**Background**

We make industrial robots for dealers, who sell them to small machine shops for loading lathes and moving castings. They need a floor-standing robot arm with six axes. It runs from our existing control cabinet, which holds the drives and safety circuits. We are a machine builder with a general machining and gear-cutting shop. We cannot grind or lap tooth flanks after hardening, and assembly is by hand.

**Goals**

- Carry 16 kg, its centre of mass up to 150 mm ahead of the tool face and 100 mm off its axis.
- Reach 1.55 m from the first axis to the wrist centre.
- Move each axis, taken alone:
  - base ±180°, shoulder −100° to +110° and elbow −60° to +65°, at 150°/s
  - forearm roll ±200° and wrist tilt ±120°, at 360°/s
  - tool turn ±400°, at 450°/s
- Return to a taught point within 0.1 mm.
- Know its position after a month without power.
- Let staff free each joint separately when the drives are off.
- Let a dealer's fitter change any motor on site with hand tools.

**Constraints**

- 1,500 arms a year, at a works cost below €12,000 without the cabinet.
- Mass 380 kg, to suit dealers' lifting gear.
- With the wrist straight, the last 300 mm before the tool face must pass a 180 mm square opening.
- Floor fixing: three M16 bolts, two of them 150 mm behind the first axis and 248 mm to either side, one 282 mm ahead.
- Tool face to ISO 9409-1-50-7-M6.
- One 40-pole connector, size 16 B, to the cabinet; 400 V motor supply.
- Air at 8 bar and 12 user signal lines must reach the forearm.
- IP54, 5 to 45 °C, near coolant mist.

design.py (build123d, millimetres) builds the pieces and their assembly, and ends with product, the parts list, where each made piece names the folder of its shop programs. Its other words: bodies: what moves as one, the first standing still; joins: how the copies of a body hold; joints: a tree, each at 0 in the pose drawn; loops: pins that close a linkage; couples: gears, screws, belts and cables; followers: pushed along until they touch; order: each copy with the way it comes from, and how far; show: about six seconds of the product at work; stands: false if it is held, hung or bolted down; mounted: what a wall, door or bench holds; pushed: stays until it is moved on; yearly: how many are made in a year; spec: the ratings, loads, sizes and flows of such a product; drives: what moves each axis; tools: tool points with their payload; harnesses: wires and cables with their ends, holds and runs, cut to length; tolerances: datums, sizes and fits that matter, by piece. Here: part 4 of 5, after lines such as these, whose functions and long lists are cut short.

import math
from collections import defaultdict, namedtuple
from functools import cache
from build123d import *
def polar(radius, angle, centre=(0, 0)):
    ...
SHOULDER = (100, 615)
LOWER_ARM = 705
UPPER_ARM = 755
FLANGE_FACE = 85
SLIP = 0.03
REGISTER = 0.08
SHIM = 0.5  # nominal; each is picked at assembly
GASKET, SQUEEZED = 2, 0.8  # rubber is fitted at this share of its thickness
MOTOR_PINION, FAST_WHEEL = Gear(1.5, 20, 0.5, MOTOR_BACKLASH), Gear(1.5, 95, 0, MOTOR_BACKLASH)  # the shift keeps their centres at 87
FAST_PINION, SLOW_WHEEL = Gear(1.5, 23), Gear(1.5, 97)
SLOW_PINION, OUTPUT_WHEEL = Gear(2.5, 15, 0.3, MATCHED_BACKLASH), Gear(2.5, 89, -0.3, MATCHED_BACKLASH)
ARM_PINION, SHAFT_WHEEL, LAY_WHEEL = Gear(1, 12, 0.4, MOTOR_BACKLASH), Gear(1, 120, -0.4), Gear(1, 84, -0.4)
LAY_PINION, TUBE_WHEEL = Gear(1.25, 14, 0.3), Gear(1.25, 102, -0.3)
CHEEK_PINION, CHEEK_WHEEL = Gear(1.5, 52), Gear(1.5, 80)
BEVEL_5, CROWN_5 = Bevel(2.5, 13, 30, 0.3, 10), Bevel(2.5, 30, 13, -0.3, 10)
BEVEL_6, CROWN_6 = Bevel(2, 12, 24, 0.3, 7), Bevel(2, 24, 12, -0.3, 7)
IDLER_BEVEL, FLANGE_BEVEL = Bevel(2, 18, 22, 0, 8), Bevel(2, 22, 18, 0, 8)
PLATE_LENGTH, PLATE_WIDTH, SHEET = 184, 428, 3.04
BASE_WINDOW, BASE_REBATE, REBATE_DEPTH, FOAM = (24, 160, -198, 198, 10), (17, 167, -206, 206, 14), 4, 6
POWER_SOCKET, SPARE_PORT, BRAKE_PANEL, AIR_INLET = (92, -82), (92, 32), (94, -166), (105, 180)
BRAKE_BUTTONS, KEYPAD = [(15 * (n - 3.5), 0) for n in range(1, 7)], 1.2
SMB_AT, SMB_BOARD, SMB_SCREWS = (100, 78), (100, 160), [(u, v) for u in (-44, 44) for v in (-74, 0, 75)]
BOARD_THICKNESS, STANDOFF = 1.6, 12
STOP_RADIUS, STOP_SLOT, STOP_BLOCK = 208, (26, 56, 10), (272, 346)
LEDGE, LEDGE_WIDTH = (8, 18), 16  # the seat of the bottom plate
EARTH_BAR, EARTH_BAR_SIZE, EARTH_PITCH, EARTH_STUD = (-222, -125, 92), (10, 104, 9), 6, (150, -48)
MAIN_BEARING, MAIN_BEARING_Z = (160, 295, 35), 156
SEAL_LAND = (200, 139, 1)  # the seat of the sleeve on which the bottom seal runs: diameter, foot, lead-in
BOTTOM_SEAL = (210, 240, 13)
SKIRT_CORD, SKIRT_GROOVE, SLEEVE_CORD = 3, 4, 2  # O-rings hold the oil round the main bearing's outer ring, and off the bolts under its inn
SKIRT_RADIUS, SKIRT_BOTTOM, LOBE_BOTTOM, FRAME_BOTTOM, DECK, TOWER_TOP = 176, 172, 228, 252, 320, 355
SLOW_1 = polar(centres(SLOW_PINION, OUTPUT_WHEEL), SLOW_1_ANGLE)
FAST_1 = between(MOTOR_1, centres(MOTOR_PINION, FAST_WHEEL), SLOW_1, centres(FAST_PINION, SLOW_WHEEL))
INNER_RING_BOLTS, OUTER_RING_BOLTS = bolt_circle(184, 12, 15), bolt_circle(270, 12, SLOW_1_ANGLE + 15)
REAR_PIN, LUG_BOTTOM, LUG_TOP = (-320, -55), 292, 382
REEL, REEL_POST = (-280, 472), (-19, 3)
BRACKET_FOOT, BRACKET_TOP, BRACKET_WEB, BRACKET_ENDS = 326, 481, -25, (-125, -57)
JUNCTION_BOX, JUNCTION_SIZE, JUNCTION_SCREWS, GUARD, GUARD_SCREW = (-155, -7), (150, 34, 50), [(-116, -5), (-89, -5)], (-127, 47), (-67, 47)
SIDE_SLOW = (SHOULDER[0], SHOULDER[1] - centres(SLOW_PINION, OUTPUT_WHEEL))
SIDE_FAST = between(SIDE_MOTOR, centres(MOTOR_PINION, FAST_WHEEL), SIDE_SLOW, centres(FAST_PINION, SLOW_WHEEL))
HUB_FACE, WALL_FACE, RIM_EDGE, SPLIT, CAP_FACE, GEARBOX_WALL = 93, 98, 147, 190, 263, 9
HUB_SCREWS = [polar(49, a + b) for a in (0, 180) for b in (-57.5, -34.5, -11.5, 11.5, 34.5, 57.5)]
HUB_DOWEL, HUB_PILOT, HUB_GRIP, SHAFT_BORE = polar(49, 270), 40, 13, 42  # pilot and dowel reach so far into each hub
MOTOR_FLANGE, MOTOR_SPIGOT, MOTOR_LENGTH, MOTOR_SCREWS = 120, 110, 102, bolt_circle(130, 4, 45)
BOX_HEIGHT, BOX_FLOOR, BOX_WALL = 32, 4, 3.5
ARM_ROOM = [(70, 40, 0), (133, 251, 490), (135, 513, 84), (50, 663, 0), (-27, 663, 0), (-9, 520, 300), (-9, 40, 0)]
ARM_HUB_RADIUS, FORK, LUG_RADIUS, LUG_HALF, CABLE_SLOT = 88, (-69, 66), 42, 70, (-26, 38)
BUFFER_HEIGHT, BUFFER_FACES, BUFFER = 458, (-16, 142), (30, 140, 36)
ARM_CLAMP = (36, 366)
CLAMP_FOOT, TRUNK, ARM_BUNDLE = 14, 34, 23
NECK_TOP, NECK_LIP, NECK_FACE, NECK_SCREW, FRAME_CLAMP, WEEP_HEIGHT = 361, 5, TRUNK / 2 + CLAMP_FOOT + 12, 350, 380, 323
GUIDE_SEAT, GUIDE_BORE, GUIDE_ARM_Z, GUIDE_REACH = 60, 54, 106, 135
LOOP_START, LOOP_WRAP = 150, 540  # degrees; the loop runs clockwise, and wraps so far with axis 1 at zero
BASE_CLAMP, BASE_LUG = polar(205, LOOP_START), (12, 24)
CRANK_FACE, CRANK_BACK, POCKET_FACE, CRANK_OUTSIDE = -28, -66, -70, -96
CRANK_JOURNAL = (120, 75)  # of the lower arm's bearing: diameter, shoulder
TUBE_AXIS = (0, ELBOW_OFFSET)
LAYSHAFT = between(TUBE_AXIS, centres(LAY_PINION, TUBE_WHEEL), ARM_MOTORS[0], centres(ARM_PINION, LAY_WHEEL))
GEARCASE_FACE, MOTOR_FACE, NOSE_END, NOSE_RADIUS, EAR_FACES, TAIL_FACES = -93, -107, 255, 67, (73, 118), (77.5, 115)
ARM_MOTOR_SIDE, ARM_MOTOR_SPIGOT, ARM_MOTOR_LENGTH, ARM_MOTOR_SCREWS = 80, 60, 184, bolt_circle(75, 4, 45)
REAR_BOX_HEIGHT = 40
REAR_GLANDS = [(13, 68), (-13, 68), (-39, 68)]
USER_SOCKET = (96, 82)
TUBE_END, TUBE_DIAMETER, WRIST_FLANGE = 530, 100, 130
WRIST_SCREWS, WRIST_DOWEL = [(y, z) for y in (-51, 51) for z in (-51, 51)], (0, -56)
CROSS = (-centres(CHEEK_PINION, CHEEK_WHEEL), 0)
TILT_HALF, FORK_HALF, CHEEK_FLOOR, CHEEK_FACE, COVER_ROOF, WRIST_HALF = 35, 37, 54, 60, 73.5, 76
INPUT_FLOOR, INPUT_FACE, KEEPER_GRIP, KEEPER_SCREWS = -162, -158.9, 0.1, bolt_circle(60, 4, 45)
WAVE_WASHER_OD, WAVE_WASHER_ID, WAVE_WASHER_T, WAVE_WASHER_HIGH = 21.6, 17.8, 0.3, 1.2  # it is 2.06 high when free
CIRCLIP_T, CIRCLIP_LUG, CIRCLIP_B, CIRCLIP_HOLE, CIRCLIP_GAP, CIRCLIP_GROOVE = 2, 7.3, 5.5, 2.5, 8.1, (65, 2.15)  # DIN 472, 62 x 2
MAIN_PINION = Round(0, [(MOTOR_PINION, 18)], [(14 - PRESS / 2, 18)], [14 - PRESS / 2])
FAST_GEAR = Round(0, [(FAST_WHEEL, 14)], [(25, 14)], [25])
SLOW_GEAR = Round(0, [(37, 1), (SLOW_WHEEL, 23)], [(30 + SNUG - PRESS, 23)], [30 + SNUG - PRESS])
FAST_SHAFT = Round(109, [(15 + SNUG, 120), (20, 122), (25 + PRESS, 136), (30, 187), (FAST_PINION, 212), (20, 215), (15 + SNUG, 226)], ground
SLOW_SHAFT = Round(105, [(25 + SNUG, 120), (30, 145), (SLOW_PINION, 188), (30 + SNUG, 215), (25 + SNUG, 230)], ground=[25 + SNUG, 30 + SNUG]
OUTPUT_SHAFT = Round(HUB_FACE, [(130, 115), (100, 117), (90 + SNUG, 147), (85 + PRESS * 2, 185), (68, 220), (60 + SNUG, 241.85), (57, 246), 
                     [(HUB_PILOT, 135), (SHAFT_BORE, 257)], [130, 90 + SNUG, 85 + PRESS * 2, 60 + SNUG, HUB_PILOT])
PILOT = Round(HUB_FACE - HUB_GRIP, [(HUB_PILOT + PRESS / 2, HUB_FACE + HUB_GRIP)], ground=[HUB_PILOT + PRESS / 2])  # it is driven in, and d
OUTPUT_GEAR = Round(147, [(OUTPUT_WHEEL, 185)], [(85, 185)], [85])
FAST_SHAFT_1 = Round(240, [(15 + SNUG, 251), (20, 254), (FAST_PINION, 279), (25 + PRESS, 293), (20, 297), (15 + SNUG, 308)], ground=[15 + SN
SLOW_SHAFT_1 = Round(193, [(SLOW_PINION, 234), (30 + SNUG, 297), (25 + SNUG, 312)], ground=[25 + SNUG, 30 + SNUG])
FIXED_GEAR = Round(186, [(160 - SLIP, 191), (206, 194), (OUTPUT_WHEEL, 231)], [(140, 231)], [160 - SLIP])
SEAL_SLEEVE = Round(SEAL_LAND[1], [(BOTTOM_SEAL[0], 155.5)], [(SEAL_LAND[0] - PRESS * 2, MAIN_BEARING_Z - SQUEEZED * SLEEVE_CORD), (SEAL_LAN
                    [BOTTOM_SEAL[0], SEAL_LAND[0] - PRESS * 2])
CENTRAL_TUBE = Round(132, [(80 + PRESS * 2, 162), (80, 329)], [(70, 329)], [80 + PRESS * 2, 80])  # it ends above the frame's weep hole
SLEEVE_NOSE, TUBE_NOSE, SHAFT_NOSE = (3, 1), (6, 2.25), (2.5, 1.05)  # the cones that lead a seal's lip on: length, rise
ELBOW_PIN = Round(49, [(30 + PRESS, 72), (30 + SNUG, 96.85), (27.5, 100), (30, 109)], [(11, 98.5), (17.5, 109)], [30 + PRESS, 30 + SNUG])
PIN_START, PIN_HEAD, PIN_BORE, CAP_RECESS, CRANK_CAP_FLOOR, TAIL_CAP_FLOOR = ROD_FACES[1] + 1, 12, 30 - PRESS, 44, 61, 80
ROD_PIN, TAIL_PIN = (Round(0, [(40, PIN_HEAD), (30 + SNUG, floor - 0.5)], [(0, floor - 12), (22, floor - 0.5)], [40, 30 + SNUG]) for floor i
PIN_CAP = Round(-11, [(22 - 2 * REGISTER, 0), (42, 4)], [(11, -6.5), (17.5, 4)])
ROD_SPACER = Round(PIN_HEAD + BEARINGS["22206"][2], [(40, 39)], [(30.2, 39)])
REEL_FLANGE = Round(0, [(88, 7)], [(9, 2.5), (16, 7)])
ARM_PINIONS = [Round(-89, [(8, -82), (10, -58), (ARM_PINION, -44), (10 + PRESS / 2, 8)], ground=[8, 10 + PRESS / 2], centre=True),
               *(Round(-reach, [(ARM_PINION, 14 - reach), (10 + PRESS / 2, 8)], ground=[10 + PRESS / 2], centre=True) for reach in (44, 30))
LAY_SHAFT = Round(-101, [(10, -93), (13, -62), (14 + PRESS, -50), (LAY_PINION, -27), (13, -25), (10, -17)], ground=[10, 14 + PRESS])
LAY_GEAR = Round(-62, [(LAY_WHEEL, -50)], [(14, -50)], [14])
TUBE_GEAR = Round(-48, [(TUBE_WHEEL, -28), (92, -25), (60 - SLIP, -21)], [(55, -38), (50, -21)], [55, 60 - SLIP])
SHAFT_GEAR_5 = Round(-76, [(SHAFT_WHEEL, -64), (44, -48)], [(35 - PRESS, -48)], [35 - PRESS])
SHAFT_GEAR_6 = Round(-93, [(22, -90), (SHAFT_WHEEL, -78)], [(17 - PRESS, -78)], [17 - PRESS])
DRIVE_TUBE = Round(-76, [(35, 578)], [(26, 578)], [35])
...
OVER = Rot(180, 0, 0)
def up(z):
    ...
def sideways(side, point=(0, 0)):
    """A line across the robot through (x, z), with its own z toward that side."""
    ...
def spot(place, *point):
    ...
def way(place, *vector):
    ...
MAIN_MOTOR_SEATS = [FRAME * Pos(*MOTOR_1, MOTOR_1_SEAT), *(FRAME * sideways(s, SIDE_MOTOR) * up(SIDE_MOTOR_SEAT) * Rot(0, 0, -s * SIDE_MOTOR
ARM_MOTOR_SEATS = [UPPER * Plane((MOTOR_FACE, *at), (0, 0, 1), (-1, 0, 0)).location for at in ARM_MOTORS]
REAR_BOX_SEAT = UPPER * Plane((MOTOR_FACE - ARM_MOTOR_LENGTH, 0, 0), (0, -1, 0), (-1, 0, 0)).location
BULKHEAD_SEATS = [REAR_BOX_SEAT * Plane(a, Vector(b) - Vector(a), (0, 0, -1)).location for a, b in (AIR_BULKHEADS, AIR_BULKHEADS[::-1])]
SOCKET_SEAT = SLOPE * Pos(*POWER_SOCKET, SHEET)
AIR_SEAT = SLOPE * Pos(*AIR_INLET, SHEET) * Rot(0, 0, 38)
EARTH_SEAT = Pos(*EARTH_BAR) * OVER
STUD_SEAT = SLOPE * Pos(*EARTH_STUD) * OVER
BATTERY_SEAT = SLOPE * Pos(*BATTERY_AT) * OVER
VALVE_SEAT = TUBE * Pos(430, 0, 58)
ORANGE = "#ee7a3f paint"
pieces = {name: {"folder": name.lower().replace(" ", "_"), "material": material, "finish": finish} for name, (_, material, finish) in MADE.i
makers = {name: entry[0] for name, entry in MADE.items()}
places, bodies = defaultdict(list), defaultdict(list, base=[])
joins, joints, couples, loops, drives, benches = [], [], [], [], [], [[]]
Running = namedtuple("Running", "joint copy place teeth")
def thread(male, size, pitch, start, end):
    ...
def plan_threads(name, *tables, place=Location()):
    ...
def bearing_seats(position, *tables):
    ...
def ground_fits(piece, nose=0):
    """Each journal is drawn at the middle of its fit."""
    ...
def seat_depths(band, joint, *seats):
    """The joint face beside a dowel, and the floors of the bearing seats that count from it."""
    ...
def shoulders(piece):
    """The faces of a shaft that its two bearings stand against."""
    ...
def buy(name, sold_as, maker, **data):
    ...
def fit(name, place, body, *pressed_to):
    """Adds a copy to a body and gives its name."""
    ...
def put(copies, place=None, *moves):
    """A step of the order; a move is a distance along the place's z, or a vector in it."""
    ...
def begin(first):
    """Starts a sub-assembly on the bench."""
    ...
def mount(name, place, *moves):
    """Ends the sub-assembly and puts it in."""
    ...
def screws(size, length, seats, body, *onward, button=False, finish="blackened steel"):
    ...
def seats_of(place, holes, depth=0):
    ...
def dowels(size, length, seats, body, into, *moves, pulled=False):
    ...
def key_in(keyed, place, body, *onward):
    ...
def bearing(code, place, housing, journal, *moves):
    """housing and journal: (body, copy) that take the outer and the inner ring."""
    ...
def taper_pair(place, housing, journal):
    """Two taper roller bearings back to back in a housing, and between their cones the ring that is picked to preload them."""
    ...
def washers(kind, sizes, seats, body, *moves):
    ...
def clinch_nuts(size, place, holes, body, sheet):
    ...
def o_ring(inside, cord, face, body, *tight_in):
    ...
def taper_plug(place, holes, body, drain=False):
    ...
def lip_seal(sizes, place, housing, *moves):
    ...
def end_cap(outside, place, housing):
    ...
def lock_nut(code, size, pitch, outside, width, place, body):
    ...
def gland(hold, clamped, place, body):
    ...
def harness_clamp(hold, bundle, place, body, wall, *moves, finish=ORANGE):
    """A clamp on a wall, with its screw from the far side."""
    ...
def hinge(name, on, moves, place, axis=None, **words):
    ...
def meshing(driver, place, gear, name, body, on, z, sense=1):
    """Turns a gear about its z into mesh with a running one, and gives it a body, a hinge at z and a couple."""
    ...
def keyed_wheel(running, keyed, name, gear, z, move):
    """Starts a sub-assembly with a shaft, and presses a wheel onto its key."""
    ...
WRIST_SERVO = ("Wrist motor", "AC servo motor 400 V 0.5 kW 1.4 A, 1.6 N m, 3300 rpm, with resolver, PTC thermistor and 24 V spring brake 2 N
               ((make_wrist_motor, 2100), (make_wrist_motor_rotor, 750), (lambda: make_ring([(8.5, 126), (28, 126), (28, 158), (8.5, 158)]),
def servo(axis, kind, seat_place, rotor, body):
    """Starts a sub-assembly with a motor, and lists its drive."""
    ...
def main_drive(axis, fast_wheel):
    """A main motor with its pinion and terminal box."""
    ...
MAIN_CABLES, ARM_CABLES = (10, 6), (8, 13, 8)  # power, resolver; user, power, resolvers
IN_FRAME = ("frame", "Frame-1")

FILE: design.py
def build_axis_1():
    put(fit("Frame", FRAME, "frame"))
    hinge("axis 1", "base", "frame", up(MAIN_BEARING_Z + 17.5), 1)
    lip_seal((80, 100, 10), FRAME * up(313) * OVER, IN_FRAME, 80)
    fixed = Running("axis 1", fit("Fixed gear", BASE, "base"), BASE, OUTPUT_WHEEL.teeth)
    slow = meshing(fixed, FRAME * Pos(*SLOW_1), SLOW_PINION, "Slow shaft of axis 1", "slow 1", "frame", 270, -1)
    slow_wheel = Running(slow.joint, "Slow gear-1", slow.place, SLOW_WHEEL.teeth)
    fast = meshing(slow_wheel, FRAME * Pos(*FAST_1), FAST_PINION, "Fast shaft of axis 1", "fast 1", "frame", 275)
    bearing("NJ205", slow.place * up(297), IN_FRAME, slow[:2], -80)
    bearing("NJ202", fast.place * up(297), IN_FRAME, fast[:2], -80)
    fast_wheel = keyed_wheel(fast, FAST_KEY_1, "Fast gear", FAST_WHEEL, 279, 40)
    mount("fast shaft 1", BASE, -90)
    begin(slow.copy)
    bearing("NJ2206", slow.place * up(254) * OVER, ("frame", "Turntable-1"), slow[:2], -90)  # its rib lies under the wheel and carries the shaft
    key_in(SLOW_KEY_1, slow.place, slow.joint)
    put(fit("Slow gear", slow.place * up(254), slow.joint, slow.copy), BASE, 80)
    mount("slow shaft 1", BASE, -90)
    bearing("NJ202", fast.place * up(251) * OVER, ("frame", "Turntable-1"), fast[:2], 70)
    dowels(8, 20, seats_of(FRAME, FRAME_HOLES["dowels"], 10), *IN_FRAME)
    begin(fit("Turntable", FRAME, "frame"))
    o_ring(MAIN_BEARING[1], SKIRT_CORD, seats_of(FRAME, TURNTABLE_HOLES["O-ring"], (SKIRT_GROOVE - SQUEEZED * SKIRT_CORD) / 2)[0], "frame", "Turntable-1")
    mount("turntable", BASE, -100)
    screws(10, 30, seats_of(FRAME, TURNTABLE_HOLES["frame"], 68), "frame", 70)
    taper_plug(FRAME, TURNTABLE_HOLES["drain"], "frame", drain=True)
    taper_plug(FRAME, FRAME_HOLES["bleed"], "frame")
    put(fixed.copy, BASE, -80)
    sold_as, (inside, outside, width) = "bolted crossed roller bearing 160 x 295 x 35, static 173 kN", MAIN_BEARING
    race = [(113.75, 7.5), (123.75, 17.5), (113.75, 27.5)]
    rings = (("outer", [(115, 0), (115, 7.5), *race, (115, 27.5), (115, width), (outside / 2, width), (outside / 2, 0)], OUTER_RING_BOLTS, 6546, FRAME, "frame"),
             ("inner", [(inside / 2, 0), (112, 0), *((r - 0.03, z) for r, z in race), (112, width), (inside / 2, width)], INNER_RING_BOLTS, 4854, BASE, "base"))
    put([fit(buy(f"Main bearing {ring} ring", sold_as, lambda s=section, b=bolts: make_bolted_ring(s, b), material="bearing steel", finish="blackened steel", grams=grams), place * up(MAIN_BEARING_Z), body)
         for ring, section, bolts, grams, place, body in rings], BASE, -60)
    ring = begin(fit("Seal ring", FRAME, "frame"))
    lip_seal(BOTTOM_SEAL, FRAME * up(141), ("frame", ring), -30)
    taper_plug(FRAME * SUMP, SUMP_HOLES["plug"], "frame", drain=True)
    mount("seal ring", BASE, -40)
    screws(10, 60, seats_of(FRAME, SEAL_RING_HOLES["screws"], 10.5), "frame")
    base = begin(fit("Base", BASE, "base"))
    taper_plug(BASE, BASE_HOLES["fixture"], "base")
    put(fit("Seal sleeve", BASE, "base", base), BASE, 60)
    put(fit("Central tube", BASE, "base", base), BASE, 60)
    o_ring(SEAL_LAND[0], SLEEVE_CORD, up(MAIN_BEARING_Z), "base")
    screws(8, 12, seats_of(BASE, BASE_HOLES["pads"]), "base", button=True, finish=ORANGE)
    harness_clamp("base clamp", TRUNK, Plane((*BASE_CLAMP, BASE_LUG[1] + TRUNK / 2 + CLAMP_FOOT), (0, 0, -1), polar(1, LOOP_START - 90)).location, "base", 12, (-3, 0, 0), (0, -60, 0), (90, 0, 0))
    bar = buy("Earth bar", f"brass earth terminal bar, {len(EARTH_WAYS)} ways to 4 mm2", make_earth_bar, material="brass", finish="brass")
    put(fit(bar, EARTH_SEAT, "base"), EARTH_SEAT, 130)
    bar_top = seats_of(BASE, BASE_HOLES["earth"], -EARTH_BAR_SIZE[2])
    washers("Toothed washer", TOOTHED_WASHER, bar_top, "base", 120)
    screws(5, 20, [at * up(TOOTHED_WASHER[2]) for at in bar_top], "base", 100, finish="zinc steel")
    mount("base", BASE, -220)
    screws(10, 80, seats_of(BASE, BASE_HOLES["ring"], 10), "base")
    arm = FRAME * Rot(0, 0, LOOP_START - LOOP_WRAP) * up(GUIDE_ARM_Z)
    joins.append([begin(fit("Guide tube", FRAME, "frame")), put(fit("Guide arm", arm, "frame"), arm, -20), "weld"])
    harness_clamp("guide clamp", TRUNK, arm * Plane((GUIDE_REACH, 0, -TRUNK / 2 - CLAMP_FOOT), (0, 0, 1), (0, -1, 0)).location, "frame", SHEET, (-20, 0, 0), finish="blackened steel")
    mount("harness guide", BASE, -380)
    dog = buy("Dog screw M8x16, thread lock", "set screw with dog point ISO 4028 M8 x 16, thread lock", make_dog_screw, material="steel", finish="blackened steel", threads=[thread(True, 8, 1.25, (0, 0, 0), (0, 0, -12))])
    neck = seats_of(FRAME, FRAME_HOLES["guide"], 1 + REGISTER / 2)[0]
    put(fit(dog, neck, "frame"), neck, 20, tuple(way(neck.inverse(), 0, 0, 450)))
    grommet = buy("Grommet", f"split cable grommet for a {GUIDE_BORE} mm hole, closed on {TRUNK} mm", make_grommet, material="rubber NBR", finish="black rubber")
    put(fit(grommet, FRAME * up(NECK_TOP), *IN_FRAME), FRAME, 450)
    harness_clamp("frame clamp", TRUNK, FRAME * up(FRAME_CLAMP), "frame", 12, 450)
    put(fit("Rear stop pin", FRAME * Pos(*REAR_PIN), *IN_FRAME), BASE, -60)
    pivot = FRAME * Pos(STOP_RADIUS, 0, 334)
    put(fit("Front stop pin", pivot, "stop pin"), FRAME, 190)
    dowels(8, 50, seats_of(FRAME, FRAME_HOLES["pivot"], 53), *IN_FRAME, pulled=True)
    hinge("stop pin", "frame", "stop pin", pivot * ALONG_X, range=[-13, 13])
    return fast_wheel


def build_side_train(axis, side, joint, body, link):
    line = link * sideways(side) * Rot(0, 0, 90 + 90 * side)
    across = FRAME * sideways(side, SHOULDER)
    cover = ("frame", ("Left" if side > 0 else "Right") + " gearbox cover-1")
    journal = (body, fit("Output shaft", line, body))
    output = Running(joint, fit("Output gear", line, *journal), line, OUTPUT_WHEEL.teeth)
    slow = meshing(output, FRAME * sideways(side, SIDE_SLOW), SLOW_PINION, "Slow shaft", f"slow {axis}", "frame", 165)
    fast = meshing(Running(slow.joint, f"Slow gear-{axis}", slow.place, SLOW_WHEEL.teeth), FRAME * sideways(side, SIDE_FAST), FAST_PINION, "Fast shaft", f"fast {axis}", "frame", 165)
    lip_seal((130, 150, 12), across * up(97), IN_FRAME, -30, (0, -side * 260, 0))
    bearing("NJ205", slow.place * up(120) * OVER, IN_FRAME, slow[:2], -100)
    bearing("NJ202", fast.place * up(120) * OVER, IN_FRAME, fast[:2], -100)
    fast_wheel = keyed_wheel(fast, FAST_KEY, "Fast gear", FAST_WHEEL, 122, -40)
    mount(f"fast shaft {axis}", across, 100)
    begin(journal[1])
    bearing("32918", line * up(140) * OVER, IN_FRAME, journal, -150)
    mount(f"output shaft {axis}", across, -170, (0, -side * 260, 0))
    key_in(OUTPUT_KEY, line, body, 120)
    put(output.copy, line, 120)
    keyed_wheel(slow, SLOW_KEY, "Slow gear", SLOW_WHEEL, 188, 50)
    mount(f"slow shaft {axis}", across, 160)
    bearing("NJ205", slow.place * up(215), cover, slow[:2], 50)
    bearing("NJ202", fast.place * up(215), cover, fast[:2], 50)
    dowels(8, 20, seats_of(FRAME, gearbox_holes(side)["dowels"], 11), *IN_FRAME)
    put(fit(cover[1][:-2], FRAME, "frame"), across, 90)
    screws(8, 25, seats_of(FRAME, cover_holes(side)["screws"], 38), "frame", 40, finish=ORANGE)
    bearing("32012", line * up(222), cover, journal, 60)
    lock_nut("KM12", 60, 2, 80, 11, line * up(245), body)
    for name, kind, port in (("Level plug", "screw plug DIN 908", "level"), ("Breather plug", "filler plug with sintered breather,", "filler")):
        buy(name, f"{kind} M16 x 1.5", make_oil_plug, material="steel", finish=ORANGE, threads=[thread(True, 16, 1.5, (0, 0, 0), (0, 0, -12))])
        mouth = seats_of(FRAME, cover_holes(side)[port])
        washers("Sealing ring", (16.2, 20, 1.5), mouth, "frame", 40)
        put(fit(name, mouth[0] * up(1.5), "frame"), across, 40)
    main_drive(axis, fast_wheel)


def build_shoulder():
    hinge("axis 2", "frame", "lower arm", ARM * sideways(1), 2)
    hinge("crank", "frame", "crank", CRANK * sideways(1) * up(-170))
    build_side_train(2, 1, "axis 2", "lower arm", ARM)
    build_side_train(3, -1, "crank", "crank", CRANK)
    arm = begin(fit("Lower arm", ARM, "lower arm"))
    for face, side in zip(BUFFER_FACES, (-1, 1)):
        strap_place = ARM * Plane((face + side * SHEET, 0, BUFFER_HEIGHT), (0, 1, 0), (-side, 0, 0)).location
        strap = put(fit("Buffer strap", strap_place, "lower arm"), strap_place, -60)
        for holes in STRAP_HOLES.values():
            screws(6, 10, seats_of(strap_place, holes), "lower arm", button=True)
        joins.append([put(fit("Buffer", strap_place * Plane((0, 0, 0), (0, 1, 0), (-1, 0, 0)).location, "lower arm"), strap_place, -30), strap, "glue"])
    harness_clamp("arm clamp", ARM_BUNDLE, ARM * Pos(ARM_ROOM[-1][0] + ARM_BUNDLE / 2 + CLAMP_FOOT, *ARM_CLAMP) * Rot(0, 0, 180), "lower arm", 11, -480)
    bearing("61824", ARM * sideways(-1) * up(CRANK_JOURNAL[1]), ("lower arm", arm), ("crank", "Crank-1"), 40)
    put(fit("Crank", CRANK, "crank"), CRANK, (0, 30, 0), (-300, 0, 0))
    mount("lower arm", BASE, 320)
    for size, link, face, body, side, name in ((40, ARM, FORK[1], "lower arm", 1, "Left"), (65, CRANK, CRANK_FACE - 13, "crank", -1, "Right")):
        line, inward = link * sideways(side), link * sideways(-side)
        out = tuple(way(inward.inverse() * ARM, 260, 0, 0))
        hub = drilled(("y", -side, face), HUB_SCREWS)
        casting, output = f"{body.capitalize()}-1", f"Output shaft-{1 if side > 0 else 2}"
        put(fit("Hub pilot", line, body, output, casting), line, 200)
        dowels(10, 24, seats_of(link, hub._replace(at=side * (HUB_FACE - HUB_GRIP + 24), points=[HUB_DOWEL])), body, casting, size + 14, out, pulled=True)
        screws(10, size, seats_of(link, hub), body, 13, out, finish=ORANGE)
        end_cap(SHAFT_BORE, line * up(OUTPUT_SHAFT.outside[-1][1]), (body, output))
        end_cap(135, FRAME * sideways(side, SHOULDER) * up(CAP_FACE), ("frame", f"{name} gearbox cover-1"))


def shimmed_bevel(running, piece):
    """Puts a bevel shaft, with the shim that sets its mesh, through its bearings, and gives it its key."""
    begin(running.copy)
    washers("Shim ring", (17.1, 24, SHIM), [running.place * up(piece.outside[0][1])], running.joint, 50)
    mount(f"{running.joint} shaft", running.place, -60)
    key_in(CROSS_KEY, running.place, running.joint)


def build_wrist():
    """Builds the wrist on the bench, and gives its two input shafts."""
    housing = ("arm tube", begin(fit("Wrist housing", WRIST, "arm tube")))
    hinge("axis 5", "arm tube", "tilt body", WRIST * sideways(1), 5)
    hinge("axis 6", "tilt body", "flange", FLANGE * up(46), 6)
    tilt, flange = ("tilt body", begin(fit("Tilt body", TILT, "tilt body"))), ("flange", fit("Tool flange", FLANGE, "flange"))
    bearing("32005", FLANGE * up(48), tilt, flange, 40)
    lip_seal((40, 55, 7), FLANGE * up(72) * OVER, tilt, -20)
    put(flange[1], FLANGE, 80)
    put(fit("Flange spacer", FLANGE * up(44), "flange"), FLANGE, -90)
    bearing("32005", FLANGE * up(44) * OVER, tilt, flange, 90)
    washers("Shim ring", (20.1, 30, SHIM), [FLANGE * up(FLANGE_GEAR.outside[0][1])], "flange", -70)
    key_in(FLANGE_KEY, FLANGE, "flange", -70)
    flange_gear = Running("axis 6", put(fit("Flange bevel gear", FLANGE, *flange), FLANGE, -80), FLANGE, FLANGE_BEVEL.teeth)
    toe = FLANGE * up(bevel_blank(FLANGE_BEVEL, FLANGE_GEAR)[0][0][1]) * OVER
    washers("End washer", (8.4, 26, 4), [toe], "flange", 60)
    screws(8, 20, [toe * up(4)], "flange", 50)
    end_cap(50, FLANGE * up(-32) * OVER, tilt)
    mount("tilt body", WRIST, (160, 0, 0))
    left, right = TILT * sideways(1), TILT * sideways(-1)
    idler = meshing(flange_gear, right, IDLER_BEVEL, "Idler bevel shaft", "idler", "tilt body", 31)
    dowels(6, 12, seats_of(TILT, TILT_HOLES["dowel"], 6), *tilt, 50)
    hinge("idler gear", "arm tube", "idler gear", idler.place * up(48))
    loops.append({"between": ["idler gear", "idler"], "at": spot(idler.place, CROSS_KEY[1] / 2, 0, CROSS_KEY[2]), "axis": way(idler.place)})
    inputs, cheeks = [], []
    for axis, side, joint, body, name, line, crown, pinion in ((5, 1, "axis 5", "tilt body", "Tilt gear", left, CROWN_5, BEVEL_5), (6, -1, "idler gear", "idler gear", "Idler gear", idler.place, CROWN_6, BEVEL_6)):
        cheek_wheel, cross_line = Running(joint, fit(name, line, body), line, CHEEK_WHEEL.teeth), WRIST * sideways(side, CROSS)
        cross = meshing(cheek_wheel, cross_line, CHEEK_PINION, "Cheek gear", f"cross {axis}", "arm tube", 40)
        crown_shaft = Running(cross.joint, fit(f"Crown shaft of axis {axis}", cross.place, *cross[:2]), cross.place, crown.teeth)
        inputs.append(meshing(crown_shaft, WRIST * Pos(CROSS[0], 0, 0) * ALONG_X * OVER, pinion, f"Bevel shaft of axis {axis}", f"bevel {axis}", "arm tube", 50))
        cheeks.append((cheek_wheel, cross_line, cross, crown_shaft, cheek_wheel.copy if side > 0 else "Trunnion-1"))
    outer, inner = inputs
    begin(outer.copy)
    washers("Shim ring", (30.1, 35, SHIM), [outer.place * up(42 - SHIM)], outer.joint, 70)
    for z in (42, 51):
        bearing("71906", outer.place * up(z), housing, outer[:2], 70)
    keeper = WRIST * Pos(INPUT_FACE - KEEPER_GRIP, 0, 0) * ALONG_X * OVER
    put(fit("Keeper ring", keeper, "arm tube"), keeper, 60)
    put(fit("Input spacer", outer.place * up(60), outer.joint), outer.place, 60)
    lock_nut("KM6", 30, 1.5, 45, 7, outer.place * up(60 + INPUT_SPACER[2]), outer.joint)
    needles = buy("Needle bearing HK1210", "drawn cup needle bearing HK1210, 12 x 16 x 10", lambda: make_washer(12.02, 16, 10), material="bearing steel", finish="steel")
    put(fit(needles, outer.place * up(31), *outer[:2]), outer.place, -30)
    begin(inner.copy)
    washers("Thrust washer", (12.1, 20, 1), [inner.place * up(BEVEL_SHAFT_6.outside[0][1])], inner.joint, 110)
    mount("inner bevel", inner.place, -110)
    bearing("61801", inner.place * up(96), outer[:2], inner[:2], 40)
    mount("wrist input", outer.place, 130)
    screws(4, 12, seats_of(keeper, KEEPER_RING_HOLES["screws"]), "arm tube", 70)
    for cheek_wheel, cross_line, cross, crown_shaft, hub in cheeks:
        sleeve, line = ("arm tube", begin(fit("Bearing sleeve", cross_line, "arm tube"))), cheek_wheel.place
        taper_pair(cross_line * up(CROSS_SHAFT.outside[0][1] + SHIM), sleeve, crown_shaft[:2])
        shimmed_bevel(crown_shaft, CROSS_SHAFT)
        put(cross.copy, cross_line, 30)
        mount(cross.joint, cross_line, 70)
        screws(4, 12, seats_of(cross_line, SLEEVE_HOLES["screws"]), "arm tube")
        lip_seal((65, 75, 5), line * up(FORK_HALF + 0.5), housing, 50)
        bearing("71813", line * up(43), housing, ("tilt body", hub), 50)
    begin("Tilt gear-1")
    washers("Shim ring", (65.1, 71, SHIM), [left * up(53)], "tilt body", -30)  # picked to preload the two bearings of axis 5
    mount("tilt gear", left, 50)
    screws(6, 35, seats_of(left, TILT_GEAR_HOLES["screws"], 8), "tilt body")
    taper_pair(right * up(TRUNNION.start), ("tilt body", begin(fit("Trunnion", right, "tilt body"))), idler[:2])
    shimmed_bevel(idler, IDLER_SHAFT)
    put("Idler gear-1", right, 30)
    washers("End washer", (5.3, 22, 3), [right * up(67)], "idler", 20)
    screws(5, 12, [right * up(70)], "idler", button=True)
    mount("trunnion", right, 70)
    screws(4, 20, seats_of(right, TRUNNION_HOLES["screws"], 7.5), "tilt body", 20)
    for side in (1, -1):
        line = WRIST * sideways(side)
        put(fit("Wrist cover", line, "arm tube"), line, 30)
        screws(4, 12, seats_of(line, WRIST_COVER_HOLES["screws"], 11), "arm tube", finish=ORANGE)
    taper_plug(WRIST, KEEPER_HOLES["grease"], "arm tube")
    return inputs


def build_upper_arm():
    inputs = build_wrist()
    wrist_steps = benches.pop()
    housing, tube_line = ("upper arm", begin(fit("Elbow housing", UPPER, "upper arm"))), TUBE * ALONG_X
    plate, tube = ("upper arm", "Motor plate-1"), ("arm tube", fit("Arm tube", tube_line, "arm tube"))
    hinge("axis 3", "lower arm", "upper arm", UPPER * sideways(1), 3)
    hinge("axis 4", "upper arm", "arm tube", tube_line * up(105), 4)
    bearing("71819", tube_line * up(225), housing, tube, 50)
    lip_seal((100, 120, 12), tube_line * up(253) * OVER, housing, -30)
    put(tube[1], tube_line, 300)
    bearing("71817", tube_line * up(-24.5), housing, tube, -100)
    washers("Shim ring", (85.1, 92, 0.5), [tube_line * up(ARM_TUBE.start)], "arm tube", -100)  # picked to preload the tube's bearings
    tube_gear = Running("axis 4", fit("Tube gear", tube_line, "arm tube"), tube_line, TUBE_WHEEL.teeth)
    lay = meshing(tube_gear, UPPER * Pos(0, *LAYSHAFT) * ALONG_X, LAY_PINION, "Layshaft", "layshaft", "upper arm", -55)
    bearing("6000", lay.place * up(-25), housing, lay[:2], -100)
    spring = buy("Wave spring washer", f"wave spring washer for bearing 608, {WAVE_WASHER_OD} x {WAVE_WASHER_ID} x {WAVE_WASHER_T}, 30 N", make_wave_washer, material="spring steel", finish="bright steel", grams=0.277, flexible=True)
    floor = seats_of(UPPER, ELBOW_HOLES["pinion"], ELBOW_HOLES["pinion"].steps[0][1])[0]
    put(fit(spring, floor, "upper arm"), floor, 100)  # the motor's own bearings locate the pinion, so this one floats
    bearing("608", ARM_MOTOR_SEATS[0] * up(ARM_PINIONS[0].start), housing, ("rotor 4", "Pinion of axis 4-1"), 100)
    begin(tube_gear.copy)
    lip_seal((35, 50, 7), tube_line * up(-22) * OVER, ("arm tube", tube_gear.copy), -20)
    mount("tube gear", tube_line, -100)
    screws(6, 25, seats_of(tube_line, TUBE_GEAR_HOLES["screws"], 6.5), "arm tube", 60)
    bearing("61907", tube_line * up(-48), ("arm tube", tube_gear.copy), ("drive tube", "Drive tube-1"), -80)
    wheels = [keyed_wheel(lay, LAY_KEY, "Lay gear", LAY_WHEEL, 0, -60)]
    mount("layshaft", tube_line, -100)
    for axis, name, keyed, bevel, (spline, _, end) in ((5, "Drive tube", DRIVE_TUBE_KEY, inputs[0], teeth_of(BEVEL_SHAFT_5)), (6, "Drive shaft", DRIVE_SHAFT_KEY, inputs[1], teeth_of(BEVEL_SHAFT_6))):
        line, body = bevel.place * up(UPPER_ARM + CROSS[0]) * OVER, name.lower()
        hinge(body, "upper arm", body, line * up(-70))
        loops.append({"between": [body, bevel.joint], "at": spot(bevel.place, spline.module * spline.teeth / 2, 0, end - 6), "axis": way(line)})
        wheels.append(keyed_wheel(Running(body, fit(name, line, body), line, 0), keyed, f"Shaft gear of axis {axis}", SHAFT_WHEEL, 0, -40))
        if axis == 5:
            lip_seal((17, 26, 6), line * up(-69) * OVER, (body, "Drive tube-1"), 20)
        else:
            washers("Thrust washer", (17.1, 32, 1.5), [line * up(SHAFT_GEAR_6.outside[-1][1])], body, 660)
        mount(body, line, -720)
    bearing("6003", tube_line * up(-103), plate, ("drive shaft", "Drive shaft-1"), -30)
    bearing("6000", lay.place * up(-101), plate, lay[:2], -30)
    dowels(6, 16, seats_of(UPPER, ELBOW_HOLES["dowels"], 9), *housing)
    put(fit("Motor plate", UPPER, "upper arm"), tube_line, -200)
    screws(6, 20, seats_of(UPPER, MOTOR_PLATE_HOLES["screws"], 6.5), "upper arm", finish=ORANGE)
    put(fit("Guide ring", tube_line, "drive shaft", "Drive shaft-1"), tube_line, 100)  # from the front, through the drive tube's spline
    for axis, seat_place, driven in zip((4, 5, 6), ARM_MOTOR_SEATS, wheels):
        rotor = meshing(driven, seat_place, ARM_PINION, f"Pinion of axis {axis}", f"rotor {axis}", "upper arm", 60)
        o_ring(ARM_MOTOR_SPIGOT, 1.5, seat_place, "upper arm")
        servo(axis, WRIST_SERVO, seat_place, rotor, "upper arm")
        put(rotor.copy, seat_place, -30)
        mount(f"motor {axis}", seat_place, 230)
        screws(5, 16, [seat_place * Pos(*p, 10) for p in ARM_MOTOR_SCREWS], "upper arm", 190, finish=ORANGE)
    taper_plug(UPPER, ELBOW_HOLES["oil"], "upper arm", drain=True)
    screws(8, 12, seats_of(UPPER, ELBOW_HOLES["pad"]), "upper arm", button=True, finish=ORANGE)
    begin(fit("Rear box", REAR_BOX_SEAT, "upper arm"))
    for hold, clamped, at in zip(("user", "power 4-6", "signal 4-6"), ARM_CABLES, REAR_GLANDS):
        gland(hold, clamped, REAR_BOX_SEAT * Pos(*at) * OVER * Rot(0, 0, 30), "upper arm")
    socket = buy("User socket", "circular socket M20, 12 poles, with cap", make_user_socket, material="brass", finish="chrome", grams=60, threads=[thread(True, 20, 1.5, (0, 0, 0), (0, 0, -4))])
    put(fit(socket, REAR_BOX_SEAT * Pos(*USER_SOCKET) * OVER, "upper arm"), REAR_BOX_SEAT, -20)
    bulkhead = buy("Air bulkhead", "push-in bulkhead elbow M20 x 1.5 for 8 and 6 mm hose", make_air_bulkhead, material="brass", finish=ORANGE, threads=[thread(True, 20, 1.5, (0, 0, 0), (0, 0, -4))])
    put([fit(bulkhead, at, "upper arm") for at in BULKHEAD_SEATS], REAR_BOX_SEAT, -45)
    mount("rear box", REAR_BOX_SEAT, 60)
    screws(5, 12, seats_of(REAR_BOX_SEAT, REAR_BOX_HOLES["motor"]), "upper arm")
    dowels(6, 16, seats_of(tube_line, TUBE_HOLES["dowel"], 8), *tube)
    benches.append(wrist_steps)
    mount("wrist", tube_line, 90)
    for x, y in WRIST_SCREWS:
        screws(8, 30, [tube_line * Pos(x, y, TUBE_END - 16) * OVER], "arm tube", (3 * x, -3 * y, 0), finish=ORANGE)
    # The valves' leads and outlets come with the gripper, which is left off
    put(fit(buy("Valve block", "valve terminal for a double gripper, 8 bar", make_valve_block, material="aluminium", finish="grey paint", grams=700), VALVE_SEAT, "arm tube"), VALVE_SEAT, 30)
    screws(6, 16, seats_of(tube_line, TUBE_HOLES["valve"], -8), "arm tube")
    nipple = buy("Air nipple", "push-in fitting M10 x 1 for 8 mm hose", make_air_nipple, material="brass", finish="chrome", threads=[thread(True, 10, 1, (0, 0, 0), (0, 0, -7))])
    for port in ("air in", "air out"):
        at = seats_of(UPPER, ELBOW_HOLES[port])[0]
        put(fit(nipple, at, "upper arm"), at, 30)
    mount("upper arm", UPPER, 160)
    for side in (1, -1):
        line = UPPER * sideways(side)
        pin = put(fit("Elbow pin", line, "lower arm", "Lower arm-1"), line, 90)
        screws(10, 60, [line * up(ELBOW_PIN.inside[0][1])], "lower arm", 30)
        lip_seal((30, 47, 7), line * up(75), housing, 60)
        bearing("32006", line * up(84), housing, ("lower arm", pin), 50)
        lock_nut("KM6", 30, 1.5, 45, 7, line * up(101), "lower arm")
        end_cap(62, line * up(EAR_FACES[1]), housing)


def build_rod():
    rod = ("rod", begin(fit("Parallel rod", ROD, "rod")))
    ends = [(ROD * sideways(-1, (0, z)) * up(-PIN_START), body, holder) for z, body, holder in ((0, "crank", "Crank-1"), (LOWER_ARM, "upper arm", "Elbow housing-1"))]
    pins = [fit(name, *end) for name, end in zip(("Rod pin", "Tail pin"), ends)]
    circlip = buy("Circlip 62x2", "bore circlip DIN 472 62 x 2, groove 65 x 2.15", make_circlip, material="spring steel", finish="blackened steel", grams=12, flexible=True)
    for (line, body, _), pin in zip(ends, pins):
        bearing("22206", line * up(PIN_HEAD), rod, (body, pin), -40)
        put(fit(circlip, line * up(PIN_HEAD - CIRCLIP_T), "rod"), line, -20)
        lip_seal((40, 62, 7), line * up(1), rod, -20)
        lip_seal((40, 52, 4), line * up(37) * OVER, rod, -20)
        put(fit("Rod spacer", line, body), line, 20)
    mount("rod", ROD, (0, 46, 0), (-350, 0, 0))
    put(pins, ends[0][0], -85)
    for (line, body, _), floor in zip(ends, (CRANK_CAP_FLOOR, TAIL_CAP_FLOOR)):
        put(fit("Pin cap", line * up(floor), body), line, 30)
        screws(10, 20, [line * up(floor + PIN_CAP.inside[0][1])], body)
    middle = (PIN_HEAD + ROD_SPACER.start) / 2
    hinge("rod", "crank", "rod", ends[0][0] * up(middle))
    loops.append({"between": ["rod", "upper arm"], "at": spot(ends[1][0], 0, 0, middle), "axis": way(ends[1][0])})


def build_fittings():
    top = FRAME * up(BRACKET_TOP)
    for side, face in zip((-1, 1), REEL_POST):
        reel = FRAME * sideways(side, REEL) * up(side * face)
        put(fit("Reel flange", reel, "frame"), reel, 30)
        screws(8, 12, [reel * up(REEL_FLANGE.inside[0][1])], "frame", button=True, finish="zinc steel")
    buffer = buy("Counterweight buffer", "rubber buffer 30 x 20 with M8 stud", make_rubber_buffer, material="rubber NBR", finish="black rubber", grams=35, threads=[thread(True, 8, 1.25, (0, 0, 0), (0, 0, -18))])
    put(fit(buffer, seats_of(FRAME, FRAME_HOLES["buffer"])[0], "frame"), BASE, 40)
    bracket = FRAME * Plane((sum(BRACKET_ENDS) / 2, BRACKET_WEB, (BRACKET_FOOT + BRACKET_TOP) / 2), (0, 0, 1), (0, 1, 0)).location
    clinch_nuts(5, bracket, BRACKET_HOLES["box"], "frame", begin(fit("Box bracket", bracket, "frame")))
    mount("bracket", BASE, 460)
    screws(6, 12, seats_of(FRAME, FRAME_HOLES["bracket"], -SHEET), "frame", 450, button=True)
    put(fit("Cable guard", top * Plane((*GUARD, -GUARD_FLAT), (0, 0, 1), (1, 0, 0)).location, "frame"), BASE, 320)
    screws(5, 12, [top * Pos(*GUARD_SCREW, -SHEET) * OVER], "frame", (340, 0, 0))
    # The box and the guard beside it belong to the cell's own wiring; they are fitted empty
    box = buy("Junction box", "die-cast aluminium enclosure " + " x ".join(map(str, JUNCTION_SIZE)), make_junction_box, material="aluminium", finish="grey paint", grams=260)
    put(fit(box, top, "frame"), BASE, 320)
    screws(5, 16, [top * Pos(*p, 11) for p in JUNCTION_SCREWS], "frame", 60)

def build_covers():
    """The connector plate with its boards, and the lids, which follow the harness."""
    put(fit("Connector plate gasket", SLOPE * up(-REBATE_DEPTH), "base"), SLOPE, 30)
    begin(fit("Connector plate", SLOPE, "base"))
    for holes in ("socket", "spare", "brake lid"):
        clinch_nuts(4, SLOPE, CONNECTOR_PLATE_HOLES[holes], "base", "Connector plate-1")
    post = buy("Standoff", f"hexagon standoff M3 x {STANDOFF}, male-female", make_standoff, material="brass", finish="brass",
               threads=[thread(True, 3, 0.5, (0, 0, 0), (0, 0, -3)), thread(False, 3, 0.5, (0, 0, STANDOFF), (0, 0, STANDOFF - 7))])
    for name, holes, place in (("Brake release board", "brake board", Pos(*BRAKE_PANEL, -STANDOFF - BOARD_THICKNESS)), ("Measurement board", "measurement board", Pos(*SMB_AT, -STANDOFF) * OVER)):
        feet = [at * OVER for at in seats_of(SLOPE, CONNECTOR_PLATE_HOLES[holes], SHEET)]
        put([fit(post, at, "base") for at in feet], SLOPE, -20)
        put(fit(name, SLOPE * place, "base"), SLOPE, -30)
        screws(3, 6, [at * up(STANDOFF + BOARD_THICKNESS) for at in feet], "base")
    battery = buy("Battery", "lithium battery pack 7.2 V 2.4 Ah with leads", make_battery, material="ABS", finish="blue plastic", grams=60)
    put(fit(battery, BATTERY_SEAT, "base"), SLOPE, -40)
    screws(3, 6, [BATTERY_SEAT * Pos(*p, 3) for p in BATTERY_SCREWS], "base")
    connector = "heavy-duty connector 16 B, 40 poles, 500 V 16 A, with flange gasket"
    put([fit(buy("Power socket", connector, make_power_socket, material="aluminium", finish="dark grey paint", grams=220), SOCKET_SEAT, "base"),
         fit(buy("Power plug", connector, make_power_plug, material="aluminium", finish="#9aa3b5 paint", grams=330), SOCKET_SEAT, "base")], SLOPE, 40)
    screws(4, 10, seats_of(SLOPE, CONNECTOR_PLATE_HOLES["socket"], -4), "base")
    put(fit("Brake keypad", SLOPE * Pos(*BRAKE_PANEL, SHEET), "base"), SLOPE, 20)
    for name, at, holes, lift, length in (("Blanking plate", SPARE_PORT, "spare", 0, 8), ("Brake button lid", BRAKE_PANEL, "brake lid", KEYPAD, 10)):
        put(fit(name, SLOPE * Pos(*at, SHEET + lift), "base"), SLOPE, 20)
        screws(4, length, seats_of(SLOPE, CONNECTOR_PLATE_HOLES[holes], -SHEET - lift), "base", button=True, finish="zinc steel")
    screws(5, 12, seats_of(SLOPE, CONNECTOR_PLATE_HOLES["earth"]), "base", button=True)
    washers("Toothed washer", TOOTHED_WASHER, [STUD_SEAT], "base", 20)
    put(fit(buy("Nut M5", "ISO4032 M5", lambda: make_nut(5, 8, 4.7)), STUD_SEAT * up(TOOTHED_WASHER[2] + RING_LUG), "base"), STUD_SEAT, 20)
    elbow = buy("Air elbow", "bulkhead elbow M16 x 1 with hose tail", make_air_elbow, material="steel", finish="zinc steel", threads=[thread(True, 16, 1, (0, 0, 0), (0, 0, -14))])
    put(fit(elbow, AIR_SEAT, "base"), SLOPE, 30)
    put(fit(buy("Thin nut M16x1", "ISO4035 M16x1", lambda: make_nut(16, 24, 8)), SLOPE * Pos(*AIR_INLET) * OVER, "base"), SLOPE, -30)
    mount("connector plate", SLOPE, 70)
    screws(5, 10, seats_of(SLOPE, CONNECTOR_PLATE_HOLES["rim"]), "base", button=True, finish="zinc steel")
    bottom = up(LEDGE[0] - SHEET)
    clinch_nuts(4, bottom, BOTTOM_PLATE_HOLES["liner"], "base", begin(fit("Bottom plate", bottom, "base")))
    put(fit("Glide liner", up(LEDGE[0]), "base"), BASE, 20)
    screws(4, 8, seats_of(up(LEDGE[0]), LINER_HOLES["screws"]), "base", button=True, finish="zinc steel")
    mount("bottom plate", BASE, -30)
    screws(5, 10, seats_of(bottom, BOTTOM_PLATE_HOLES["screws"]), "base", button=True, finish="zinc steel")
    boxes = [("Terminal box", at * up(MOTOR_LENGTH + BOX_HEIGHT), BOX_LID_HOLES, "frame") for at in MAIN_MOTOR_SEATS]
    for name, rim, holes, body in [*boxes, ("Rear box", REAR_BOX_SEAT * up(REAR_BOX_HEIGHT), REAR_LID_HOLES, "upper arm")]:
        lid = rim * up(SQUEEZED * GASKET)
        put(fit(f"{name} gasket", rim, body), rim, 30)
        put(fit(f"{name} lid", lid, body), lid, 30)
        screws(4, 10, seats_of(lid, holes["screws"]), body, button=True, finish=ORANGE)


first_fast_wheel = build_axis_1()
build_fittings()
main_drive(1, first_fast_wheel)
build_shoulder()
build_upper_arm()
build_rod()
build_covers()
SEAT_POSITIONS = {"Base": 0.08, "Lower arm": 0.08, "Crank": 0.08, "Parallel rod": 0.08, "Frame": 0.05, "Turntable": 0.04, "Left gearbox cover": 0.03, "Right gearbox cover": 0.03}
tolerances = {"together": [["Frame", "Turntable"], ["Frame", "Left gearbox cover"], ["Frame", "Right gearbox cover"], ["Elbow housing", "Motor plate"]]}
for piece, *tables in (("Base", BASE_HOLES), ("Turntable", TURNTABLE_HOLES), ("Frame", FRAME_HOLES, gearbox_holes(1), gearbox_holes(-1)), ("Left gearbox cover", cover_holes(1)),
                       ("Right gearbox cover", cover_holes(-1)), ("Terminal box", BOX_HOLES), ("Rear box", REAR_BOX_HOLES), ("Lower arm", ARM_HOLES), ("Elbow housing", ELBOW_HOLES),
                       ("Motor plate", MOTOR_PLATE_HOLES), ("Arm tube", TUBE_HOLES), ("Wrist housing", WRIST_HOLES, KEEPER_HOLES, cheek_holes(1), cheek_holes(-1)), ("Tilt body", TILT_HOLES),
                       ("Output shaft", OUTPUT_SHAFT_HOLES), ("Fixed gear", FIXED_GEAR_HOLES), ("Tool flange", FLANGE_HOLES), ("Connector plate", CONNECTOR_PLATE_HOLES), ("Box bracket", BRACKET_HOLES),
                       ("Crank", CRANK_HOLES), ("Idler bevel shaft", IDLER_SHAFT_HOLES), ("Rod pin", ROD_PIN_HOLES), ("Tail pin", TAIL_PIN_HOLES), ("Hub pilot", PILOT_HOLES), ("Parallel rod", ROD_HOLES)):
    plan_threads(piece, *tables)
    tolerances[piece] = {"general": "ISO 2768-mK", "features": bearing_seats(SEAT_POSITIONS.get(piece, 0.02), *tables)}
FLOATING = {"Fast shaft": FAST_SHAFT, "Slow shaft": SLOW_SHAFT, "Fast shaft of axis 1": FAST_SHAFT_1, "Slow shaft of axis 1": SLOW_SHAFT_1, "Layshaft": LAY_SHAFT}
GROUND = {**FLOATING, "Main pinion": MAIN_PINION, "Fast gear": FAST_GEAR, "Slow gear": SLOW_GEAR, "Output gear": OUTPUT_GEAR, "Output shaft": OUTPUT_SHAFT, "Fixed gear": FIXED_GEAR, "Hub pilot": PILOT,
          "Elbow pin": ELBOW_PIN, "Rod pin": ROD_PIN, "Tail pin": TAIL_PIN, "Arm tube": ARM_TUBE, "Lay gear": LAY_GEAR, "Tube gear": TUBE_GEAR,
          **{f"Pinion of axis {n}": pinion for n, pinion in enumerate(ARM_PINIONS, 4)}, "Shaft gear of axis 5": SHAFT_GEAR_5, "Shaft gear of axis 6": SHAFT_GEAR_6, "Drive tube": DRIVE_TUBE,
          "Bevel shaft of axis 5": BEVEL_SHAFT_5, "Bevel shaft of axis 6": BEVEL_SHAFT_6, "Crown shaft of axis 5": CROSS_SHAFT, "Crown shaft of axis 6": CROSS_SHAFT, "Idler bevel shaft": IDLER_SHAFT,
          "Flange bevel gear": FLANGE_GEAR, "Cheek gear": CHEEK_GEAR, "Tilt gear": TILT_GEAR, "Idler gear": IDLER_GEAR, "Trunnion": TRUNNION, "Tool flange": TOOL_FLANGE}
for piece, features in (
        *((name, ground_fits(size)) for name, size in GROUND.items()),
        ("Central tube", ground_fits(CENTRAL_TUBE, TUBE_NOSE[0])),
        ("Drive shaft", ground_fits(DRIVE_SHAFT, SHAFT_NOSE[0])),
        ("Seal sleeve", ground_fits(SEAL_SLEEVE, SLEEVE_NOSE[0])),
        *((name, shoulders(size)) for name, size in FLOATING.items()),
        ("Pinion of axis 4", [shoulders(ARM_PINIONS[0])[0], {"at": [3, 0, ARM_PINIONS[0].outside[-1][1]], "place": 0.05}]),
        ("Base", [{"at": [d / 2, 0, z], "size": "js7", "position": 0.05, "ra": 1.6} for d, z in ((SEAL_LAND[0], 150), (MAIN_BEARING[0] - REGISTER, MAIN_BEARING_Z + 3))]),
        ("Turntable", [{"at": [0, 0, SKIRT_BOTTOM + 14], "d": MAIN_BEARING[1] + SLIP, "size": "JS7", "position": SEAT_POSITIONS["Turntable"], "ra": 1.6}, *seat_depths(0.05, *map(TURNTABLE_HOLES.get, ("dowels", "slow", "fast")))]),
        *(("Frame", seat_depths(0.1, *map(table.get, ("dowels", "slow", "fast")))) for table in (FRAME_HOLES, gearbox_holes(1), gearbox_holes(-1))),
        *((f"{name} gearbox cover", seat_depths(0.05, *map(cover_holes(side).get, ("dowels", "slow", "fast")))) for name, side in (("Left", 1), ("Right", -1))),
        ("Elbow housing", [*seat_depths(0.05, *map(ELBOW_HOLES.get, ("dowels", "layshaft", "pinion"))), *bearing_seats(0.08, TAIL_HOLES)]),
        ("Motor plate", [*seat_depths(0.05, *map(MOTOR_PLATE_HOLES.get, ("dowels", "layshaft", "shaft"))), {"at": [MOTOR_FACE, *TUBE_AXIS], "place": 0.05}]),
        ("Crank", [{"at": [CRANK_JOURNAL[0] / 2, 8 - HUB_FACE, 0], "size": "js7", "position": 0.05, "ra": 1.6}]),
        ("Tool flange", [{"at": [-d / 2, 0, FLANGE_FACE - 3], "size": size, "position": 0.02, "ra": 1.6} for (d, _), size in ((TOOL_FLANGE.inside[-1], "H7"), (TOOL_FLANGE.outside[-1], "h8"))])):  # ISO 9409-1
    tolerances.setdefault(piece, {"general": "ISO 2768-mK", "features": []})["features"] += features
plan_threads("Base", SLOPE_HOLES, place=SLOPE)
plan_threads("Seal ring", SUMP_HOLES, place=SUMP)
for piece, ((_, start), (size, end)), pitch in (("Output shaft", OUTPUT_SHAFT.outside[-2:], 2), ("Elbow pin", ELBOW_PIN.outside[-2:], 1.5), ("Bevel shaft of axis 5", BEVEL_SHAFT_5.outside[2:4], 1.5)):
    pieces[piece].setdefault("threads", []).append(thread(True, size, pitch, (0, 0, end), (0, 0, start)))


def rank(body):
    """How many joints lie between the base and a body."""
    return next((1 + rank(j["on"]) for j in joints if j["moves"] == body), 0)


def copies(name):
    shape = makers[name]()
    return [place * shape for place in places[name]]


# ---- Wiring
# Rails, all from the controller's cabinet through the floor cable and the 40-pole socket; with the mains off, a 24 V battery plugged in there instead feeds BRAKE_24V:
#   U, V, W of axes 1 to 3: 400 V drives, 4.6 A, 12 A for seconds -> Mini-Fit plugs of the main motors, 6 x 0.75 mm2 with the brake and earth
#   U, V, W of axes 4 to 6: 400 V drives, 1.4 A, 3.5 A for seconds -> Mini-Fit plugs of the wrist motors, one cable 18 x 0.75 mm2
#   BRAKE_24V and RELEASE: 24 V, 2.7 A, fused with 3 A on the board and in the cabinet -> brake release board -> BRAKE1 to 3 (0.6 A each) and BRAKE4 to 6 (0.3 A each), in the motors' cables
#   WATCH: brake release board -> measurement board -> controller, which enables no drive while a button sticks or a release transistor is shorted
#   SMB_24V: 24 V, 0.2 A -> measurement board, backed by the 7.2 V battery -> EXC, SIN and COS of the six resolvers, all read at once to 16 bits, 8000 times a second; RS-485 back to the controller
#   USER1 to 12: 50 V, 0.25 A -> user socket on the rear box. Air: 8 bar, from the base's elbow through the rear box to the valve block
#   PTC0 to PTC6: the six motors' thermistors, in the resolvers' cables -> in series on the measurement board -> the cabinet's thermistor relay, which opens the stop circuit
#   PE: the socket's leading frame contact -> earth bar in the base, one terminal for each motor, each power screen and the connector plate
# Stop circuit: the cabinet's two stop channels open the two motor contactors, which cut the drives and RELEASE, so the springs apply all brakes; a 31 V clamp on each coil lets its current die in 25 ms.

COLOURS = ("white", "brown", "green", "yellow", "grey", "pink", "blue", "red", "black", "violet", "orange", "turquoise")


def resolver_nets(axis):
    return ["EXC1" if axis < 4 else "EXC2", "GND", f"SIN{axis}", "GND", f"COS{axis}", "GND", f"PTC{axis - 1}", f"PTC{axis}"]


def led(place, *points):
    return [spot(place, *p) for p in points]


def through(place, *along, **words):
    return {**words, "at": spot(place), "along": way(place, *along)}


def terminal(copy, by, place, *out, **words):
    return {"on": copy, "by": by, "at": spot(place), "out": way(place, *out), **words}


def socket_pins(nets, first):
    """Contacts on the back of the base's socket, four in a row."""
    pins = {net: Vector(7.5 * ((first + k) // 4 - 4.5), 7 * ((first + k) % 4 - 1.5), -10) for k, net in enumerate(nets)}
    middle = sum(pins.values(), Vector()) / len(pins)
    return terminal("Power socket-1", "ferrule", SOCKET_SEAT * Pos(middle), 0, 0, -1, pins={net: spot(SOCKET_SEAT, *p) for net, p in pins.items()})


def motor_plugs(axis):
    name, back = ("Main motor", MAIN_MOTOR_SEATS[axis - 1] * up(MOTOR_LENGTH)) if axis < 4 else ("Wrist motor", ARM_MOTOR_SEATS[axis - 4] * up(ARM_MOTOR_LENGTH))
    return {f"{end} {axis}": terminal(f"{name}-{(axis - 1) % 3 + 1}", plug, back * Pos(SOCKET_MOUTH, y, SOCKET_HEIGHT), -1, 0, 0, row=way(back, 0, 1, 0), fitted_in_place=True, keyed="sleeve with the axis number")
            for end, plug, (y, _, _) in zip(("motor", "resolver"), ("Mini-Fit 2x3", "Micro-Fit 2x4"), MOTOR_SOCKETS)}


def cable(kind, d, start, end, cores, *screen):
    """cores: net, pin, pin, amps; screen: the net and pin of its drain wire"""
    return {"kind": kind, "d": d, "from": start, "to": end, "cores": [[net, str(a), str(b), "green-yellow" if net == "PE" else COLOURS[k % 12], amps] for k, (net, a, b, amps) in enumerate(cores)]
            + [[net, str(pin), str(pin), "screen", 0] for net, pin in screen]}


PHASES = [f"{phase}{axis}" for axis in range(1, 7) for phase in "UVW"]
USER_LINES = [f"USER{n}" for n in range(1, 13)]
BRAKE_LINES, DATA_LINES = ["BRAKE_24V", "GND", "RELEASE"], ["SMB_24V", "GND", "RS485_A", "RS485_B", "PTC0", "PTC6", "SCREEN"]
BRAKES, SMB = "Brake release board-1", "Measurement board-1"

# Free lengths from the last tie to each gland, and from the jacket's end to the wrist motors' plugs
TO_GLAND = {"power 1": 165, "signal 1": 190, "power 2": 195, "signal 2": 180, "power 3": 290, "signal 3": 310, "power 4-6": 215, "signal 4-6": 220, "user": 220}
TAILS = {"motor 4": 145, "resolver 4": 160, "resolver 5": 75, "motor 6": 105, "resolver 6": 150}
# The sleeved trunk lies on the glide liner as a flat spiral, which the guide arm winds and unwinds as the frame turns: radius, degrees from the base clamp, height
BASE_LOOP = [[*polar(radius, LOOP_START - angle), z] for radius, angle, z in ((190, 45, 36), (172, 90, 29), (160, 135, 29), (152, 180, 29), (146, 225, 29), (142, 270, 29), (140, 315, 30), (138, 360, 42), (136, 410, 66))]
GUIDE_BEND = [(*polar(radius, LOOP_START - LOOP_WRAP - angle), z) for radius, angle, z in ((118, 28, 75), (75, 55, 76), (30, 70, 88), (0, 0, 135), (0, 0, 200))]
